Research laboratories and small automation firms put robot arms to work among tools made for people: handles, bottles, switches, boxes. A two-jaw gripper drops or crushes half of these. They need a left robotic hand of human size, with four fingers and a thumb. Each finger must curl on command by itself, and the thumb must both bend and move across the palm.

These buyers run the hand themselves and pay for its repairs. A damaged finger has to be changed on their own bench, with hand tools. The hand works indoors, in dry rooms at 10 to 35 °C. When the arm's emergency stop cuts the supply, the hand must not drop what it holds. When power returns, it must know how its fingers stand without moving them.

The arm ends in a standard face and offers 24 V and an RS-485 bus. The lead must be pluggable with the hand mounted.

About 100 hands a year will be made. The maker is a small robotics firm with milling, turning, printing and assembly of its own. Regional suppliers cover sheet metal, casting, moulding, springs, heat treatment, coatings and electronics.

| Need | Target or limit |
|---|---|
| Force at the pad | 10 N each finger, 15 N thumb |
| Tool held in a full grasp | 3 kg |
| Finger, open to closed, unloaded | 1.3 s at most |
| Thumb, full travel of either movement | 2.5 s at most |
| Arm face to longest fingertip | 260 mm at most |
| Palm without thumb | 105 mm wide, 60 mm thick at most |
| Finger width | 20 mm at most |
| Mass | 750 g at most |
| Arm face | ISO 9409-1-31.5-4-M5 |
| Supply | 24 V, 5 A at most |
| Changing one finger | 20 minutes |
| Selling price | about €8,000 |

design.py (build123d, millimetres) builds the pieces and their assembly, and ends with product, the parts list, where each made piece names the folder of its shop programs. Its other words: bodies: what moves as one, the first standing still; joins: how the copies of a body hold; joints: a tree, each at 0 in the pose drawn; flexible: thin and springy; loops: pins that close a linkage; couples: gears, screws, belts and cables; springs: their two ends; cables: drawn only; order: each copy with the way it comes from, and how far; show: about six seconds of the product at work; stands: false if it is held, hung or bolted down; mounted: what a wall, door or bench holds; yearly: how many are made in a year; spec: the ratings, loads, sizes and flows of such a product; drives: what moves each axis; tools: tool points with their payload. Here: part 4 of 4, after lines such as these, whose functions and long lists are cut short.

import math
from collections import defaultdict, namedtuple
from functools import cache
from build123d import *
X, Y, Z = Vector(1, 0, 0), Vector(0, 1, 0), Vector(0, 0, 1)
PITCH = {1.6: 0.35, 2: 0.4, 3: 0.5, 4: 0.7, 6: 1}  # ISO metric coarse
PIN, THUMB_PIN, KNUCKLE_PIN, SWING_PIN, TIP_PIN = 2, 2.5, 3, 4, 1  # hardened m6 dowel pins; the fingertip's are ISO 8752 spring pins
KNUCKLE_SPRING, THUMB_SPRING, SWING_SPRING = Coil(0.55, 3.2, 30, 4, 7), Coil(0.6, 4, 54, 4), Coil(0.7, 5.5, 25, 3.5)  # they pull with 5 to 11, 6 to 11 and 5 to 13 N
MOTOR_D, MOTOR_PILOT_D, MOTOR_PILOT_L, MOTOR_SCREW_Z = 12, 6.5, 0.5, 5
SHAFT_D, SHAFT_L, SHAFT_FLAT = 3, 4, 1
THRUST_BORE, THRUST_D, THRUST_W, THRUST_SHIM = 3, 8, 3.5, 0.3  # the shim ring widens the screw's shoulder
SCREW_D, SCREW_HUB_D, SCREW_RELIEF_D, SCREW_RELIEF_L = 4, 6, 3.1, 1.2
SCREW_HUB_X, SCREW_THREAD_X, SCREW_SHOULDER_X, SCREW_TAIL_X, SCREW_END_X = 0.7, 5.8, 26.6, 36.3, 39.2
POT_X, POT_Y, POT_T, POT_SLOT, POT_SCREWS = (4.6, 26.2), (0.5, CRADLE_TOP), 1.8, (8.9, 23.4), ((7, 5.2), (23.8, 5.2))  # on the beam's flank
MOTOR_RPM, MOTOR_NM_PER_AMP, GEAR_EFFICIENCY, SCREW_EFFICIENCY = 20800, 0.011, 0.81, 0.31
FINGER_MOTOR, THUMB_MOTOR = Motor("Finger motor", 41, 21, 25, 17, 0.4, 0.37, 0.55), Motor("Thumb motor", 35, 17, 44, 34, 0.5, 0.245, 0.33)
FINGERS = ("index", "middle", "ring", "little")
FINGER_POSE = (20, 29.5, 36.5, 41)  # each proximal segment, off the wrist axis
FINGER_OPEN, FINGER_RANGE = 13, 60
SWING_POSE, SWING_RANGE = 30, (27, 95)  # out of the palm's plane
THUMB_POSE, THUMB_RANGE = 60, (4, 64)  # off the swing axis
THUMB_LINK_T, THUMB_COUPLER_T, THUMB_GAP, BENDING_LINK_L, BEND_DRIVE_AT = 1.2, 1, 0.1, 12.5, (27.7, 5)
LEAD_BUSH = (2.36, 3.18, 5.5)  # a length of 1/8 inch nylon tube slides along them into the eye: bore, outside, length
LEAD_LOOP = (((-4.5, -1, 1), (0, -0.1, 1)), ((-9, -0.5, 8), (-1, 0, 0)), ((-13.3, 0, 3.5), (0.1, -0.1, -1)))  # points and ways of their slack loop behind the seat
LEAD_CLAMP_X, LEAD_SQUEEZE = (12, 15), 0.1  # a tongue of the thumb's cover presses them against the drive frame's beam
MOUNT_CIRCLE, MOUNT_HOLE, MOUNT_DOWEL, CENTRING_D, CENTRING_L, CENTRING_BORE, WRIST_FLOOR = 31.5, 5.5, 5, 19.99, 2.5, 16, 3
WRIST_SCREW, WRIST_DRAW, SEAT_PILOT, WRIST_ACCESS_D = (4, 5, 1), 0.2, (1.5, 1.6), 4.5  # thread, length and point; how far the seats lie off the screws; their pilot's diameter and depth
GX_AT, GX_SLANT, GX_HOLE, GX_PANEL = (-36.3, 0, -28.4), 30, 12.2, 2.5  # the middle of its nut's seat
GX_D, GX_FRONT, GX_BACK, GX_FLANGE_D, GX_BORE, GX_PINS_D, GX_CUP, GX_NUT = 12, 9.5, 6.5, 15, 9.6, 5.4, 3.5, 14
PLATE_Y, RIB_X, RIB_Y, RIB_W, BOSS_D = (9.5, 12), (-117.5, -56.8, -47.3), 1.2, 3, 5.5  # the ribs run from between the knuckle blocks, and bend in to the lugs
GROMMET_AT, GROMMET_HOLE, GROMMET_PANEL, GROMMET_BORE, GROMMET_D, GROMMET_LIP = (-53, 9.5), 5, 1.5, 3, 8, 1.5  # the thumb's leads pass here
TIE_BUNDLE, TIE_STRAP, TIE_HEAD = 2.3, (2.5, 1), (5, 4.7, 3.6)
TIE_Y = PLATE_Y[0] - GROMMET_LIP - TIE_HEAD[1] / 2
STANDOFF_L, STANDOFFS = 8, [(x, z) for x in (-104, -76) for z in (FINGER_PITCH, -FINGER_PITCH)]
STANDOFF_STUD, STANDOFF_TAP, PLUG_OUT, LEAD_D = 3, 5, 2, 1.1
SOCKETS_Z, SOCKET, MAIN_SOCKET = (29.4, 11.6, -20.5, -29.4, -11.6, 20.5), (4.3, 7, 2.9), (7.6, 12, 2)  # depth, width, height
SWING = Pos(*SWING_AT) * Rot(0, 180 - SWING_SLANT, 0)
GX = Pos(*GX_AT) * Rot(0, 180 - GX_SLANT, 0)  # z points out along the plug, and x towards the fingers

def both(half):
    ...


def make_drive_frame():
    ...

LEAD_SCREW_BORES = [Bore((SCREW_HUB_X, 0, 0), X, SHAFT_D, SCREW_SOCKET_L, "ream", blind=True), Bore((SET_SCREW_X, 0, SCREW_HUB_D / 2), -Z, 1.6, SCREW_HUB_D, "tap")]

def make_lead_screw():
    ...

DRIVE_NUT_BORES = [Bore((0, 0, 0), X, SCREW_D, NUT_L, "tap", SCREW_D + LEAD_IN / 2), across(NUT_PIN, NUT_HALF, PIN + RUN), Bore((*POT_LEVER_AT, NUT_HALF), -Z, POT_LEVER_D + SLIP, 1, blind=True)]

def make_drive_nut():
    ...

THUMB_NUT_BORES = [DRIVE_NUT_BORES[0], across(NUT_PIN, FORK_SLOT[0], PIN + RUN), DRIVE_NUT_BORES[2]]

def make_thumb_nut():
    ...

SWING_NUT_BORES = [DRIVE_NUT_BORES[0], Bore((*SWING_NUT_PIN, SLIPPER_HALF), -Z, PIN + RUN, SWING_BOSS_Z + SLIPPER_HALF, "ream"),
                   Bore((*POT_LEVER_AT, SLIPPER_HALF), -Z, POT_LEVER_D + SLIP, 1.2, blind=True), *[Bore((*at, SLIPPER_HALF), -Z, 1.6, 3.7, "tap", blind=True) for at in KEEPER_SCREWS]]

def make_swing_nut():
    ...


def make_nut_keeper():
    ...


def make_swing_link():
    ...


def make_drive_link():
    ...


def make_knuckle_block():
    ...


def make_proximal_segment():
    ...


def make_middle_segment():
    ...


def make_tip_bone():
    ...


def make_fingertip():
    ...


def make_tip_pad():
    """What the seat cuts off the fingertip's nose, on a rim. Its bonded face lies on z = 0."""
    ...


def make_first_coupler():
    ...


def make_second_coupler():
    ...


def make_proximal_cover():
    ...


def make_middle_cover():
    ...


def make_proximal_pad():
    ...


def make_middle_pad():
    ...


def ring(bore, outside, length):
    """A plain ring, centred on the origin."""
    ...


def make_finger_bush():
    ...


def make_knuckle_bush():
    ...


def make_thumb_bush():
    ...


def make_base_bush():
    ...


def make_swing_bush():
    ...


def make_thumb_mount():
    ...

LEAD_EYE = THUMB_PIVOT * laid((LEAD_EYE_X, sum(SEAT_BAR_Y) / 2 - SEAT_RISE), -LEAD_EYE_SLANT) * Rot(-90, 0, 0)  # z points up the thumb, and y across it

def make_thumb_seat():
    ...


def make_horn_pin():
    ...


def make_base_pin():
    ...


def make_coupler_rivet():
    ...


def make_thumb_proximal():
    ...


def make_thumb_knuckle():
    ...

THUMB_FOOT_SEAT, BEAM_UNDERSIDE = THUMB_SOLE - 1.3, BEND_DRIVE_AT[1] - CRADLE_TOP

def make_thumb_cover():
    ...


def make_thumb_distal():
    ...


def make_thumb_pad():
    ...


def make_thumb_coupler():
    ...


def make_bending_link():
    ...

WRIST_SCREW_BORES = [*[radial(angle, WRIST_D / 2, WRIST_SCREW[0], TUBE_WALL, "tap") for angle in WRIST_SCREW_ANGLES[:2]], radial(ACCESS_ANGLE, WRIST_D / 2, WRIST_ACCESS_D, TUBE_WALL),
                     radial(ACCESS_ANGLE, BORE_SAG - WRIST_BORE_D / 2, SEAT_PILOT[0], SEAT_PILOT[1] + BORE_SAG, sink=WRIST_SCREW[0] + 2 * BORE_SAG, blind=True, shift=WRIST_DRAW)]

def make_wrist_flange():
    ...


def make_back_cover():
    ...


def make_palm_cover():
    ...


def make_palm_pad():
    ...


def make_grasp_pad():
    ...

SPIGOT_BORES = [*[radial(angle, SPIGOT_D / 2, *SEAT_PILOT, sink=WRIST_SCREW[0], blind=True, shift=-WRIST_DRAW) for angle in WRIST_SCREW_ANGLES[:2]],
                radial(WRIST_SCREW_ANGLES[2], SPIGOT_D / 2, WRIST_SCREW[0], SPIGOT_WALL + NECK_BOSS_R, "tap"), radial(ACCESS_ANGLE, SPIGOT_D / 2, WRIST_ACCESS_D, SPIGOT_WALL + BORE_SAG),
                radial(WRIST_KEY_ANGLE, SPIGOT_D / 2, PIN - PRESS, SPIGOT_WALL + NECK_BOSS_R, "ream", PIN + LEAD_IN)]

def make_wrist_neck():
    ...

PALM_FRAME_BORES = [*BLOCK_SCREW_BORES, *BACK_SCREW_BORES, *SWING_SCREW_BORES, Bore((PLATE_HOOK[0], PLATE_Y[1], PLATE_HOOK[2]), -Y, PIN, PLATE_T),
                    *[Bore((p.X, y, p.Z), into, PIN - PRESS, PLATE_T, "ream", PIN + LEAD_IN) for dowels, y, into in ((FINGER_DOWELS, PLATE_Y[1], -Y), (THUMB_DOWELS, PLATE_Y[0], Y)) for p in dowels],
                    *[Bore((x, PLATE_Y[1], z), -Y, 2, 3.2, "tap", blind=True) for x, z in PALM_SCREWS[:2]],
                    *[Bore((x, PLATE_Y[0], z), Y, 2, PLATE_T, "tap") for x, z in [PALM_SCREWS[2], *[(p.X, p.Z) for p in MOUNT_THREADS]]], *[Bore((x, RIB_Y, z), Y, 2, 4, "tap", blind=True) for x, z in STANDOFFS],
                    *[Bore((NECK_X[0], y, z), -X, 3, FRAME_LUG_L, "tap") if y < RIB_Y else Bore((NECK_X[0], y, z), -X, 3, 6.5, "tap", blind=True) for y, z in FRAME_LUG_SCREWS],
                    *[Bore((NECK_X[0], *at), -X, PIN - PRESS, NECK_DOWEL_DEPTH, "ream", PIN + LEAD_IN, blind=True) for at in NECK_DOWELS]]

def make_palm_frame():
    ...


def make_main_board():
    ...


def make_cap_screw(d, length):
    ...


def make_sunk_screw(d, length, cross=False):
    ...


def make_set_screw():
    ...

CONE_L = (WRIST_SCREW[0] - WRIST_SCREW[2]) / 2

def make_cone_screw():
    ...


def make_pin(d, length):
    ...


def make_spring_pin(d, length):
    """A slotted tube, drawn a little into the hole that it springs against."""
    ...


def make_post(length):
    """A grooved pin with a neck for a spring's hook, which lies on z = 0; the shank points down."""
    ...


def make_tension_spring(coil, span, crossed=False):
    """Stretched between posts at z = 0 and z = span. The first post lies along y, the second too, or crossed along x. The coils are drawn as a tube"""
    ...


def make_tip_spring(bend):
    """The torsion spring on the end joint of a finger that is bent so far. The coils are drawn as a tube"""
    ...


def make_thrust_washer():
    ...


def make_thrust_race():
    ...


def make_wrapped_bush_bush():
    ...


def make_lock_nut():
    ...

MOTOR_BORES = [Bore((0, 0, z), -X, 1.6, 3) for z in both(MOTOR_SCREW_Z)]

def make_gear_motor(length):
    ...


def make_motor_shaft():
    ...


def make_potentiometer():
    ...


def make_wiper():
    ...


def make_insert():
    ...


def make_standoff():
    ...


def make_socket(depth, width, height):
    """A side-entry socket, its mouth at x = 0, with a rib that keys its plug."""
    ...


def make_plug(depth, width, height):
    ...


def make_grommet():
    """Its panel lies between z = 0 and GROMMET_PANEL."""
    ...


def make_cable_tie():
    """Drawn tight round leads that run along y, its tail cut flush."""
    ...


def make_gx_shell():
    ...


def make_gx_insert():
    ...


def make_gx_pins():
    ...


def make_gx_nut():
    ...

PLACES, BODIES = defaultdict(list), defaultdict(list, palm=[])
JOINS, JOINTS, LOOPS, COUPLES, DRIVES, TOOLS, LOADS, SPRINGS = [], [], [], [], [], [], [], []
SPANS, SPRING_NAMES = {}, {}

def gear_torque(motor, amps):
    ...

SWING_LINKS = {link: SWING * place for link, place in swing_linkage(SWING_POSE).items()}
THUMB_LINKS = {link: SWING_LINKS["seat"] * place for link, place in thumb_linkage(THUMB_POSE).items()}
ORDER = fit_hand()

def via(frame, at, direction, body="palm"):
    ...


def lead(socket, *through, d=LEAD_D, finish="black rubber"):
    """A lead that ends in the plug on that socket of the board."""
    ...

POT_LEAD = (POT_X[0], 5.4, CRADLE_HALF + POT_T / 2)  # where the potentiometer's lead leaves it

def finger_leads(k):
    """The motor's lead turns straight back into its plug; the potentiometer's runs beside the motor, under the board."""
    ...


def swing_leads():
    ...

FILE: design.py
def thumb_leads():
    """The thumb's cover clamps both to the drive frame's beam, which lies between them and all that turns. They slide through the bush in the seat, lie in a loop about the swing axis,
    and go down through the grommet, where a tie takes their pull. From bush to grommet they are 34 long, and the full swing needs 14."""
    thumb, eye, body = THUMB_LINKS["proximal"], SWING_LINKS["seat"] * LEAD_EYE, "thumb proximal"
    clamped, half = BEAM_UNDERSIDE - LEAD_D / 2, LEAD_D / 2
    starts = [[via(thumb, (BEND_DRIVE_AT[0] + THUMB_MOTOR.length - 3, 0.3, -3.9), (-1, -0.5, -0.3), body), via(thumb, (45, -3.2, -3), -X, body)],
              [via(THUMB_LINKS["drive"], (POT_X[0] + 1, POT_Y[1], POT_LEAD[2]), (1, 0.7, -0.2), body)]]
    return [lead(5, *start, *[via(thumb, (x, clamped, side * 2.2), -X, body) for x in reversed(LEAD_CLAMP_X)], via(thumb, (3, clamped - 2.3, side * 1.3), (-1, 0, -0.1 * side), body),
                 *[via(eye, (0, -side * half, -z), -Z, "thumb seat") for z in both(LEAD_BUSH[2] / 2)],
                 *[via(SWING, (x, y + side * half, z), onward) for (x, y, z), onward in LEAD_LOOP],
                 *[via(Pos(), (GROMMET_AT[0], y, GROMMET_AT[1] + side * half), -Y) for y in (PLATE_Y[1] + 0.5, TIE_Y - TIE_STRAP[0] / 2)], via(Pos(), (-52, -1.5, 12), (0, -1, 0.7)), finish=finish)
            for start, side, finish in zip(starts, (-1, 1), ("red rubber", "black rubber"))]


# Rails: 24 V, 5 A from the arm, through the wrist socket, a 2 A time-lag fuse, a P-channel MOSFET that blocks crossed poles, and a surge diode; 3.3 V, 0.1 A from a step-down converter on the board.
# All six bridges together take 2.9 A at most, for half a second, which the fuse bears; the supply's 5 A blows it.
# The arm's emergency stop cuts the 24 V, and the screws then hold by themselves. RS-485 comes by the same lead, past an SM712 TVS array at J7, to a MAX3485.
# Each of the six gear motors has a DRV8251A bridge, whose current mirror reports the winding's current, driven or freewheeling, and each potentiometer an analogue input.
# A finger's bridge passes no more than 0.55 A at any speed (stall: 1.4 A), and the thumb's two 0.33 A (0.7 A), each through a 470 uH choke.
# Their two leads share a 5-pin plug: J1 index, J2 middle, J3 ring, J4 little finger, J5 thumb swing, J6 thumb base; J7 takes the lead from the wrist.
# A finger grips with 10 N and the thumb with 15 N at about their rated currents. The controller switches a stalled motor off after half a second; its screw then holds the grip.
CABLES = [*[cable for k in range(len(FINGERS)) for cable in finger_leads(k)], *swing_leads(), *thumb_leads(), lead(6, via(GX, (0, 0, -GX_PANEL - GX_BACK - GX_CUP), -Z), d=2.4)]

if __name__ == "__main__":
    def copies(piece, shape):
        return [place * shape for place in PLACES[piece]]

    assembly = Compound(children=[
        *copies("Palm frame", make_palm_frame()),  # Palm frame
        *copies("Back cover", make_back_cover()),  # Back cover
        *copies("Palm cover", make_palm_cover()),  # Palm cover
        *copies("Palm pad", make_palm_pad()),  # Palm pad
        *copies("Grasp pad", make_grasp_pad()),  # Grasp pad
        *copies("Wrist neck", make_wrist_neck()),  # Wrist neck
        *copies("Wrist flange", make_wrist_flange()),  # Wrist flange
        *copies("Main board", make_main_board()),  # Main board
        *copies("Drive frame", make_drive_frame()),  # Drive frame
        *copies("Lead screw", make_lead_screw()),  # Lead screw
        *copies("Drive nut", make_drive_nut()),  # Drive nut
        *copies("Thumb nut", make_thumb_nut()),  # Thumb nut
        *copies("Swing nut", make_swing_nut()),  # Swing nut
        *copies("Nut keeper", make_nut_keeper()),  # Nut keeper
        *copies("Swing link", make_swing_link()),  # Swing link
        *copies("Drive link", make_drive_link()),  # Drive link
        *copies("Knuckle block", make_knuckle_block()),  # Knuckle block
        *copies("Proximal segment", make_proximal_segment()),  # Proximal segment
        *copies("Middle segment", make_middle_segment()),  # Middle segment
        *copies("Tip bone", make_tip_bone()),  # Tip bone
        *copies("Fingertip", make_fingertip()),  # Fingertip
        *copies("Tip pad", make_tip_pad()),  # Tip pad
        *copies("First coupler", make_first_coupler()),  # First coupler
        *copies("Second coupler", make_second_coupler()),  # Second coupler
        *copies("Proximal cover", make_proximal_cover()),  # Proximal cover
        *copies("Middle cover", make_middle_cover()),  # Middle cover
        *copies("Proximal pad", make_proximal_pad()),  # Proximal pad
        *copies("Middle pad", make_middle_pad()),  # Middle pad
        *copies("Thumb mount", make_thumb_mount()),  # Thumb mount
        *copies("Thumb seat", make_thumb_seat()),  # Thumb seat
        *copies("Horn pin", make_horn_pin()),  # Horn pin
        *copies("Base pin", make_base_pin()),  # Base pin
        *copies("Coupler rivet", make_coupler_rivet()),  # Coupler rivet
        *copies("Thumb proximal", make_thumb_proximal()),  # Thumb proximal
        *copies("Thumb knuckle", make_thumb_knuckle()),  # Thumb knuckle
        *copies("Thumb cover", make_thumb_cover()),  # Thumb cover
        *copies("Thumb distal", make_thumb_distal()),  # Thumb distal
        *copies("Thumb pad", make_thumb_pad()),  # Thumb pad
        *copies("Thumb coupler", make_thumb_coupler()),  # Thumb coupler
        *copies("Bending link", make_bending_link()),  # Bending link
        *copies("Knuckle bush", make_knuckle_bush()),  # Knuckle bush
        *copies("Finger bush", make_finger_bush()),  # Finger bush
        *copies("Thumb bush", make_thumb_bush()),  # Thumb bush
        *copies("Base bush", make_base_bush()),  # Base bush
        *copies("Swing bush", make_swing_bush()),  # Swing bush
        *copies("Finger motor", make_gear_motor(FINGER_MOTOR.length)),  # Finger motor
        *copies("Finger motor shaft", make_motor_shaft()),  # Finger motor shaft
        *copies("Thumb motor", make_gear_motor(THUMB_MOTOR.length)),  # Thumb motor
        *copies("Thumb motor shaft", make_motor_shaft()),  # Thumb motor shaft
        *copies("Thrust shim", ring(THRUST_BORE, 2 * THRUST_BORE, THRUST_SHIM)),  # Thrust shim
        *copies("Thrust washer", make_thrust_washer()),  # Thrust washer
        *copies("Thrust race", make_thrust_race()),  # Thrust race
        *copies("Potentiometer", make_potentiometer()),  # Potentiometer
        *copies("Wiper", make_wiper()),  # Wiper
        *copies("Journal bush", make_wrapped_bush_bush()),  # Journal bush
        *copies("Lock nut", make_lock_nut()),  # Lock nut
        *copies("Index knuckle spring", make_tension_spring(KNUCKLE_SPRING, SPANS["Index knuckle spring"])),  # Index knuckle spring
        *copies("Middle knuckle spring", make_tension_spring(KNUCKLE_SPRING, SPANS["Middle knuckle spring"])),  # Middle knuckle spring
        *copies("Ring knuckle spring", make_tension_spring(KNUCKLE_SPRING, SPANS["Ring knuckle spring"])),  # Ring knuckle spring
        *copies("Little knuckle spring", make_tension_spring(KNUCKLE_SPRING, SPANS["Little knuckle spring"])),  # Little knuckle spring
        *copies("Index tip spring", make_tip_spring(FINGER_POSE[0])),  # Index tip spring
        *copies("Middle tip spring", make_tip_spring(FINGER_POSE[1])),  # Middle tip spring
        *copies("Ring tip spring", make_tip_spring(FINGER_POSE[2])),  # Ring tip spring
        *copies("Little tip spring", make_tip_spring(FINGER_POSE[3])),  # Little tip spring
        *copies("Thumb spring", make_tension_spring(THUMB_SPRING, SPANS["Thumb spring"], crossed=True)),  # Thumb spring
        *copies("Swing spring", make_tension_spring(SWING_SPRING, SPANS["Swing spring"], crossed=True)),  # Swing spring
        *copies("Spring post 2x6", make_post(6)),  # Spring post 2x6
        *copies("Spring post 2x8", make_post(8)),  # Spring post 2x8
        *copies("Spring post 2x10", make_post(10)),  # Spring post 2x10
        *copies("Spring pin", make_spring_pin(TIP_PIN, 14)),  # Spring pin
        *copies("Pin 2x6", make_pin(2, 6)),  # Pin 2x6
        *copies("Pin 2x8", make_pin(2, 8)),  # Pin 2x8
        *copies("Pin 2x10", make_pin(2, 10)),  # Pin 2x10
        *copies("Pin 2x12", make_pin(2, 12)),  # Pin 2x12
        *copies("Pin 2x14", make_pin(2, 14)),  # Pin 2x14
        *copies("Pin 2x16", make_pin(2, 16)),  # Pin 2x16
        *copies("Pin 2.5x20", make_pin(2.5, 20)),  # Pin 2.5x20
        *copies("Pin 3x6", make_pin(3, 6)),  # Pin 3x6
        *copies("Pin 3x16", make_pin(3, 16)),  # Pin 3x16
        *copies("Pin 4x20", make_pin(4, 20)),  # Pin 4x20
        *copies("Set screw", make_set_screw()),  # Set screw
        *copies("Motor screw", make_cap_screw(1.6, 4)),  # Motor screw
        *copies("Board screw", make_cap_screw(2, 5)),  # Board screw
        *copies("Palm screw", make_cap_screw(2, 5)),  # Palm screw
        *copies("Mount screw", make_cap_screw(2, 6)),  # Mount screw
        *copies("Neck screw", make_cap_screw(3, 8)),  # Neck screw
        *copies("Flange screw", make_cone_screw()),  # Flange screw
        *copies("Sensor screw", make_sunk_screw(1.6, 5)),  # Sensor screw
        *copies("Shell screw", make_sunk_screw(1.6, 3)),  # Shell screw
        *copies("Cover screw", make_sunk_screw(1.6, 6, cross=True)),  # Cover screw
        *copies("Frame screw M2x4", make_sunk_screw(2, 4)),  # Frame screw M2x4
        *copies("Frame screw M2x5", make_sunk_screw(2, 5)),  # Frame screw M2x5
        *copies("Frame screw M2x6", make_sunk_screw(2, 6)),  # Frame screw M2x6
        *copies("Insert", make_insert()),  # Insert
        *copies("Standoff", make_standoff()),  # Standoff
        *copies("Grommet", make_grommet()),  # Grommet
        *copies("Lead bush", ring(*LEAD_BUSH)),  # Lead bush
        *copies("Cable tie", make_cable_tie()),  # Cable tie
        *copies("Drive socket", make_socket(*SOCKET)),  # Drive socket
        *copies("Drive plug", make_plug(*SOCKET)),  # Drive plug
        *copies("Supply socket", make_socket(*MAIN_SOCKET)),  # Supply socket
        *copies("Supply plug", make_plug(*MAIN_SOCKET)),  # Supply plug
        *copies("Wrist socket", make_gx_shell()),  # Wrist socket
        *copies("Wrist socket insert", make_gx_insert()),  # Wrist socket insert
        *copies("Wrist socket pins", make_gx_pins()),  # Wrist socket pins
        *copies("Wrist socket nut", make_gx_nut()),  # Wrist socket nut
    ])


def curl(*angles):
    """The four knuckles, each bent so far from the open hand."""
    return {f"{name} knuckle": FINGER_OPEN + angle - bend for name, angle, bend in zip(FINGERS, angles, FINGER_POSE)}


def made(folder, material, finish, **more):
    return {"folder": folder, "material": material, "finish": finish, **more}


def thread(male, d, start, end, pitch=None):
    return {"male": male, "d": d, "pitch": pitch or PITCH[d], "from": list(start), "to": list(end)}


def tapped(bores):
    return [thread(False, bore.d, bore.at, Vector(bore.at) + bore.into * bore.depth) for bore in bores if bore.kind == "tap"]


def gear_motor(motor):
    """The two pieces of a bought gear motor."""
    name = (f"coreless planetary gear motor {MOTOR_D} x {motor.length}, {SHAFT_D} mm shaft in ball bearings, 24 V, {motor.ratio}:1, {MOTOR_RPM / motor.ratio:.0f} rpm, "
            f"{1000 * gear_torque(motor, motor.rated_amps):.0f} mN m at its rated {motor.rated_amps} A, {1000 * gear_torque(motor, motor.most_amps):.0f} mN m briefly, winding {motor.ohms} ohm and {motor.millihenries} mH")
    case = {"bought": name, "material": "steel", "finish": "steel"}
    return {motor.piece: {**case, "grams": motor.grams, "threads": tapped(bore._replace(kind="tap") for bore in MOTOR_BORES)}, f"{motor.piece} shaft": {**case, "grams": 0.37}}


ALUMINIUM, SOFT_ALUMINIUM, BRONZE, NBR = "aluminium 7075-T6", "aluminium 6061-T6", "phosphor bronze", "rubber NBR"
TOUGH_STEEL = "alloy steel 42CrMo4"  # bar and strip are bought quenched and tempered
RIVET_STEEL = "cold-heading steel C10C"
GREY, BRIGHT, BLACK = "#cfd5d7 paint", "polished aluminium", "black rubber"
THRUST_BEARING, POT = "thrust ball bearing F3-8M, 3 x 8 x 3.5", "slide potentiometer 10 kohm, 12.5 mm travel, 21.6 x 6.4 x 1.8, two mounting holes"
GX12 = "GX aviation connector, 12 mm panel socket, 4 pins, 125 V, 5 A"

# Screws in metal and the lock nuts go in with medium threadlocker, and the lead screws and the couplers' eyes are greased; neither is listed
product = {
    "name": "Five-finger dexterous hand, left",
    "yearly": 100,

    "pieces": {
        "Palm frame": made("palm_frame", ALUMINIUM, "black anodised aluminium", threads=tapped(PALM_FRAME_BORES)),
        "Back cover": made("back_cover", "PA12", GREY),
        "Palm cover": made("palm_cover", "PA12", GREY),
        "Palm pad": made("palm_pad", NBR, BLACK),
        "Grasp pad": made("grasp_pad", NBR, BLACK),
        "Wrist neck": made("wrist_neck", SOFT_ALUMINIUM, BRIGHT, threads=tapped(SPIGOT_BORES)),
        "Wrist flange": made("wrist_flange", SOFT_ALUMINIUM, BRIGHT, threads=tapped(WRIST_SCREW_BORES)),
        "Main board": made("main_board", "FR4", "green plastic"),
        "Drive frame": made("drive_frame", ALUMINIUM, "anodised aluminium"),
        "Lead screw": made("lead_screw", TOUGH_STEEL, "blackened steel",
                           threads=[thread(True, SCREW_D, (SCREW_THREAD_X + SCREW_RELIEF_L, 0, 0), (SCREW_SHOULDER_X, 0, 0)), thread(True, THRUST_BORE, (SCREW_TAIL_X, 0, 0), (SCREW_END_X, 0, 0)), *tapped(LEAD_SCREW_BORES)]),
        "Drive nut": made("drive_nut", BRONZE, "bronze", threads=tapped(DRIVE_NUT_BORES)),
        "Thumb nut": made("thumb_nut", BRONZE, "bronze", threads=tapped(THUMB_NUT_BORES)),
        "Swing nut": made("swing_nut", BRONZE, "bronze", threads=tapped(SWING_NUT_BORES)),
        "Nut keeper": made("nut_keeper", BRONZE, "bronze"),
        "Swing link": made("swing_link", BRONZE, "bronze"),
        "Drive link": made("drive_link", TOUGH_STEEL, "copper"),
        "Knuckle block": made("knuckle_block", ALUMINIUM, BRIGHT),
        **{f"{joint} bush": made(f"{joint.lower()}_bush", BRONZE, "tin" if joint == "Knuckle" else "bronze") for joint in ("Knuckle", "Finger", "Thumb", "Base", "Swing")},
        "Proximal segment": made("proximal_segment", ALUMINIUM, GREY),
        "Middle segment": made("middle_segment", ALUMINIUM, GREY),
        "Tip bone": made("tip_bone", ALUMINIUM, "aluminium"),
        "Fingertip": made("fingertip", SOFT_ALUMINIUM, "aluminium"),
        "Tip pad": made("tip_pad", NBR, BLACK),
        "First coupler": made("first_coupler", TOUGH_STEEL, "blackened steel"),
        "Second coupler": made("second_coupler", TOUGH_STEEL, "blackened steel"),
        "Proximal cover": made("proximal_cover", "PA12", GREY),
        "Middle cover": made("middle_cover", "PA12", GREY),
        "Proximal pad": made("proximal_pad", NBR, BLACK),
        "Middle pad": made("middle_pad", NBR, BLACK),
        "Thumb mount": made("thumb_mount", ALUMINIUM, "aluminium"),
        "Thumb seat": made("thumb_seat", ALUMINIUM, "aluminium"),
        "Horn pin": made("horn_pin", TOUGH_STEEL, "blackened steel"),
        "Base pin": made("base_pin", TOUGH_STEEL, "blackened steel"),
        "Coupler rivet": made("coupler_rivet", RIVET_STEEL, "blackened steel", set=True),
        "Thumb proximal": made("thumb_proximal", ALUMINIUM, GREY),
        "Thumb knuckle": made("thumb_knuckle", ALUMINIUM, "black anodised aluminium"),
        "Thumb cover": made("thumb_cover", "PA12", GREY),
        "Thumb distal": made("thumb_distal", SOFT_ALUMINIUM, "aluminium"),
        "Thumb pad": made("thumb_pad", NBR, BLACK),
        "Thumb coupler": made("thumb_coupler", TOUGH_STEEL, "copper"),
        "Bending link": made("bending_link", TOUGH_STEEL, "copper"),
        **gear_motor(FINGER_MOTOR),
        **gear_motor(THUMB_MOTOR),
        "Thrust shim": {"bought": "shim ring 3 x 6 x 0.3, DIN 988, steel", "material": "steel", "finish": "steel"},
        "Thrust washer": {"bought": THRUST_BEARING, "material": "bearing steel", "finish": "steel", "grams": 0.3},
        "Thrust race": {"bought": THRUST_BEARING, "material": "bearing steel", "finish": "steel", "grams": 0.6},
        "Potentiometer": {"bought": POT, "material": "phenolic", "finish": "black plastic", "grams": 0.4},
        "Wiper": {"bought": POT, "material": "acetal", "finish": "white plastic", "grams": 0.02},
        "Journal bush": {"bought": "wrapped composite bush 3 x 4.5 x 3", "material": "mild steel strip with sintered bronze and PTFE lining", "finish": "tin-plated steel", "grams": 0.2},
        "Lock nut": {"bought": "ISO4035 M3"},
        **{piece: {"bought": name, "material": "spring steel", "finish": "blackened steel", "flexible": True} for piece, name in SPRING_NAMES.items()},
        **{f"Spring post 2x{length}": {"bought": f"grooved pin with neck 2 x {length}, DIN 1469, steel", "material": "steel", "finish": "steel"} for length in (6, 8, 10)},
        **{piece: {"bought": f"hardened dowel pin {piece[4:].replace('x', ' m6 x ')}, steel, ISO 8734", "material": "hardened steel", "finish": "blackened steel"}
           for piece in PLACES if piece.startswith("Pin")},
        "Spring pin": {"bought": "slotted spring pin 1 x 14, ISO 8752, stainless", "material": "stainless spring steel 301", "finish": "steel"},
        "Set screw": {"bought": "ISO4026 M1.6x2"},
        "Motor screw": {"bought": "ISO4762 M1.6x4"},
        "Board screw": {"bought": "ISO4762 M2x5"},
        "Palm screw": {"bought": "ISO4762 M2x5"},
        "Mount screw": {"bought": "ISO4762 M2x6"},
        "Neck screw": {"bought": "ISO4762 M3x8"},
        "Flange screw": {"bought": "socket set screw with cone point M4 x 5, ISO 4027, steel, black", "material": "steel", "finish": "blackened steel",
                         "threads": [thread(True, WRIST_SCREW[0], (0, 0, 0), (0, 0, CONE_L - WRIST_SCREW[1]))]},
        "Sensor screw": {"bought": "countersunk socket screw M1.6 x 5, steel, black", "material": "steel", "finish": "blackened steel", "threads": [thread(True, 1.6, (0, 0, -0.7), (0, 0, -5))]},
        "Shell screw": {"bought": "countersunk socket screw M1.6 x 3, steel, black", "material": "steel", "finish": "blackened steel", "threads": [thread(True, 1.6, (0, 0, -0.7), (0, 0, -3))]},
        "Cover screw": {"bought": "countersunk thread-forming screw for plastics 1.6 x 6, cross recess, steel, black", "material": "steel", "finish": "blackened steel", "threads": [thread(True, 1.6, (0, 0, -0.7), (0, 0, -6), -0.67)]},
        **{f"Frame screw M2x{length}": {"bought": f"ISO10642 M2x{length}"} for length in (4, 5, 6)},
        "Insert": {"bought": "INSERT M2x4"},
        "Standoff": {"bought": "male-female hexagon standoff M2 x 8 + 3, 4 across flats, aluminium", "material": "aluminium", "finish": "aluminium",
                     "threads": [thread(True, 2, (0, 0, 0), (0, 0, -STANDOFF_STUD)), thread(False, 2, (0, 0, STANDOFF_L), (0, 0, STANDOFF_L - STANDOFF_TAP))]},
        "Grommet": {"bought": "rubber grommet for a 5 mm hole, 5 x 3, 1.5 mm panel", "material": "rubber", "finish": BLACK, "grams": 0.19, "flexible": True},
        "Lead bush": {"bought": "nylon tube 3.18 x 2.36, cut 5.5 long", "material": "pa66", "finish": "natural white nylon"},
        "Cable tie": {"bought": "cable tie 2.5 x 100, nylon, 80 N", "material": "pa66", "finish": "natural white nylon", "grams": 0.3, "flexible": True},
        "Drive socket": {"bought": "JST SH board socket SM05B-SRSS-TB, 5 pins, 50 V, 1 A", "material": "nylon", "finish": "white plastic", "grams": 0.1},
        "Drive plug": {"bought": "JST SH cable plug SHR-05V-S, 5 pins, 50 V, 1 A", "material": "nylon", "finish": "white plastic", "grams": 0.1},
        "Supply socket": {"bought": "Molex Pico-Lock board socket 205338-0004, 4 pins, 250 V, 6 A", "material": "nylon", "finish": "black plastic", "grams": 0.3},
        "Supply plug": {"bought": "Molex Pico-Lock cable plug 205341-0204, 4 pins, 250 V, 6 A", "material": "nylon", "finish": "black plastic", "grams": 0.3},
        "Wrist socket": {"bought": GX12, "material": "zinc alloy, nickel plated", "finish": "nickel", "grams": 5.2, "threads": [thread(True, GX_D, (0, 0, 0), (0, 0, GX_FRONT), 1)]},
        "Wrist socket insert": {"bought": GX12, "material": "phenolic", "finish": "black plastic", "grams": 0.6},
        "Wrist socket pins": {"bought": GX12, "material": "brass, silver plated", "finish": "brass", "grams": 0.4},
        "Wrist socket nut": {"bought": GX12, "material": "brass, nickel plated", "finish": "nickel", "grams": 1, "threads": [thread(False, GX_D, (0, 0, 2), (0, 0, 4), 1)]},
    },
    "bodies": dict(BODIES),
    "joins": JOINS,
    "joints": JOINTS,
    "loops": LOOPS,
    "couples": COUPLES,
    "springs": SPRINGS,
    "drives": DRIVES,
    "tools": TOOLS,
    "cables": CABLES,
    "order": ORDER,
    "show": [{"move": {**curl(0, 0, 0, 0), "thumb swing": SWING_RANGE[0] - SWING_POSE, "thumb base": THUMB_POSE - THUMB_RANGE[1]}, "seconds": 0.6},
             {"move": curl(60, 60, 60, 60), "seconds": 1.2},
             {"move": curl(0, 0, 0, 0), "seconds": 1.2},
             {"move": {**curl(34.5, 12, 6, 0), "thumb swing": 4, "thumb base": 13.5}, "seconds": 0.7},
             {"move": {**curl(0, 0, 0, 0), "thumb swing": 39, "thumb base": 5}, "seconds": 1.2},
             {"move": {**curl(5, 10, 15, 36.5), "thumb base": 27}, "seconds": 0.7},
             {"move": {**curl(0, 0, 0, 0), "thumb swing": 15, "thumb base": 0}, "seconds": 0.8},
             {"move": {**curl(*(bend - FINGER_OPEN for bend in FINGER_POSE)), "thumb swing": 0}, "seconds": 0.6}],
    "stands": False,
    "mounted": ["Wrist flange-1"],
    "spec": {"grams": 560, "volts": 24, "loads": LOADS, "mates": [["Wrist flange-1", f"PCD {MOUNT_CIRCLE}"]]},
}
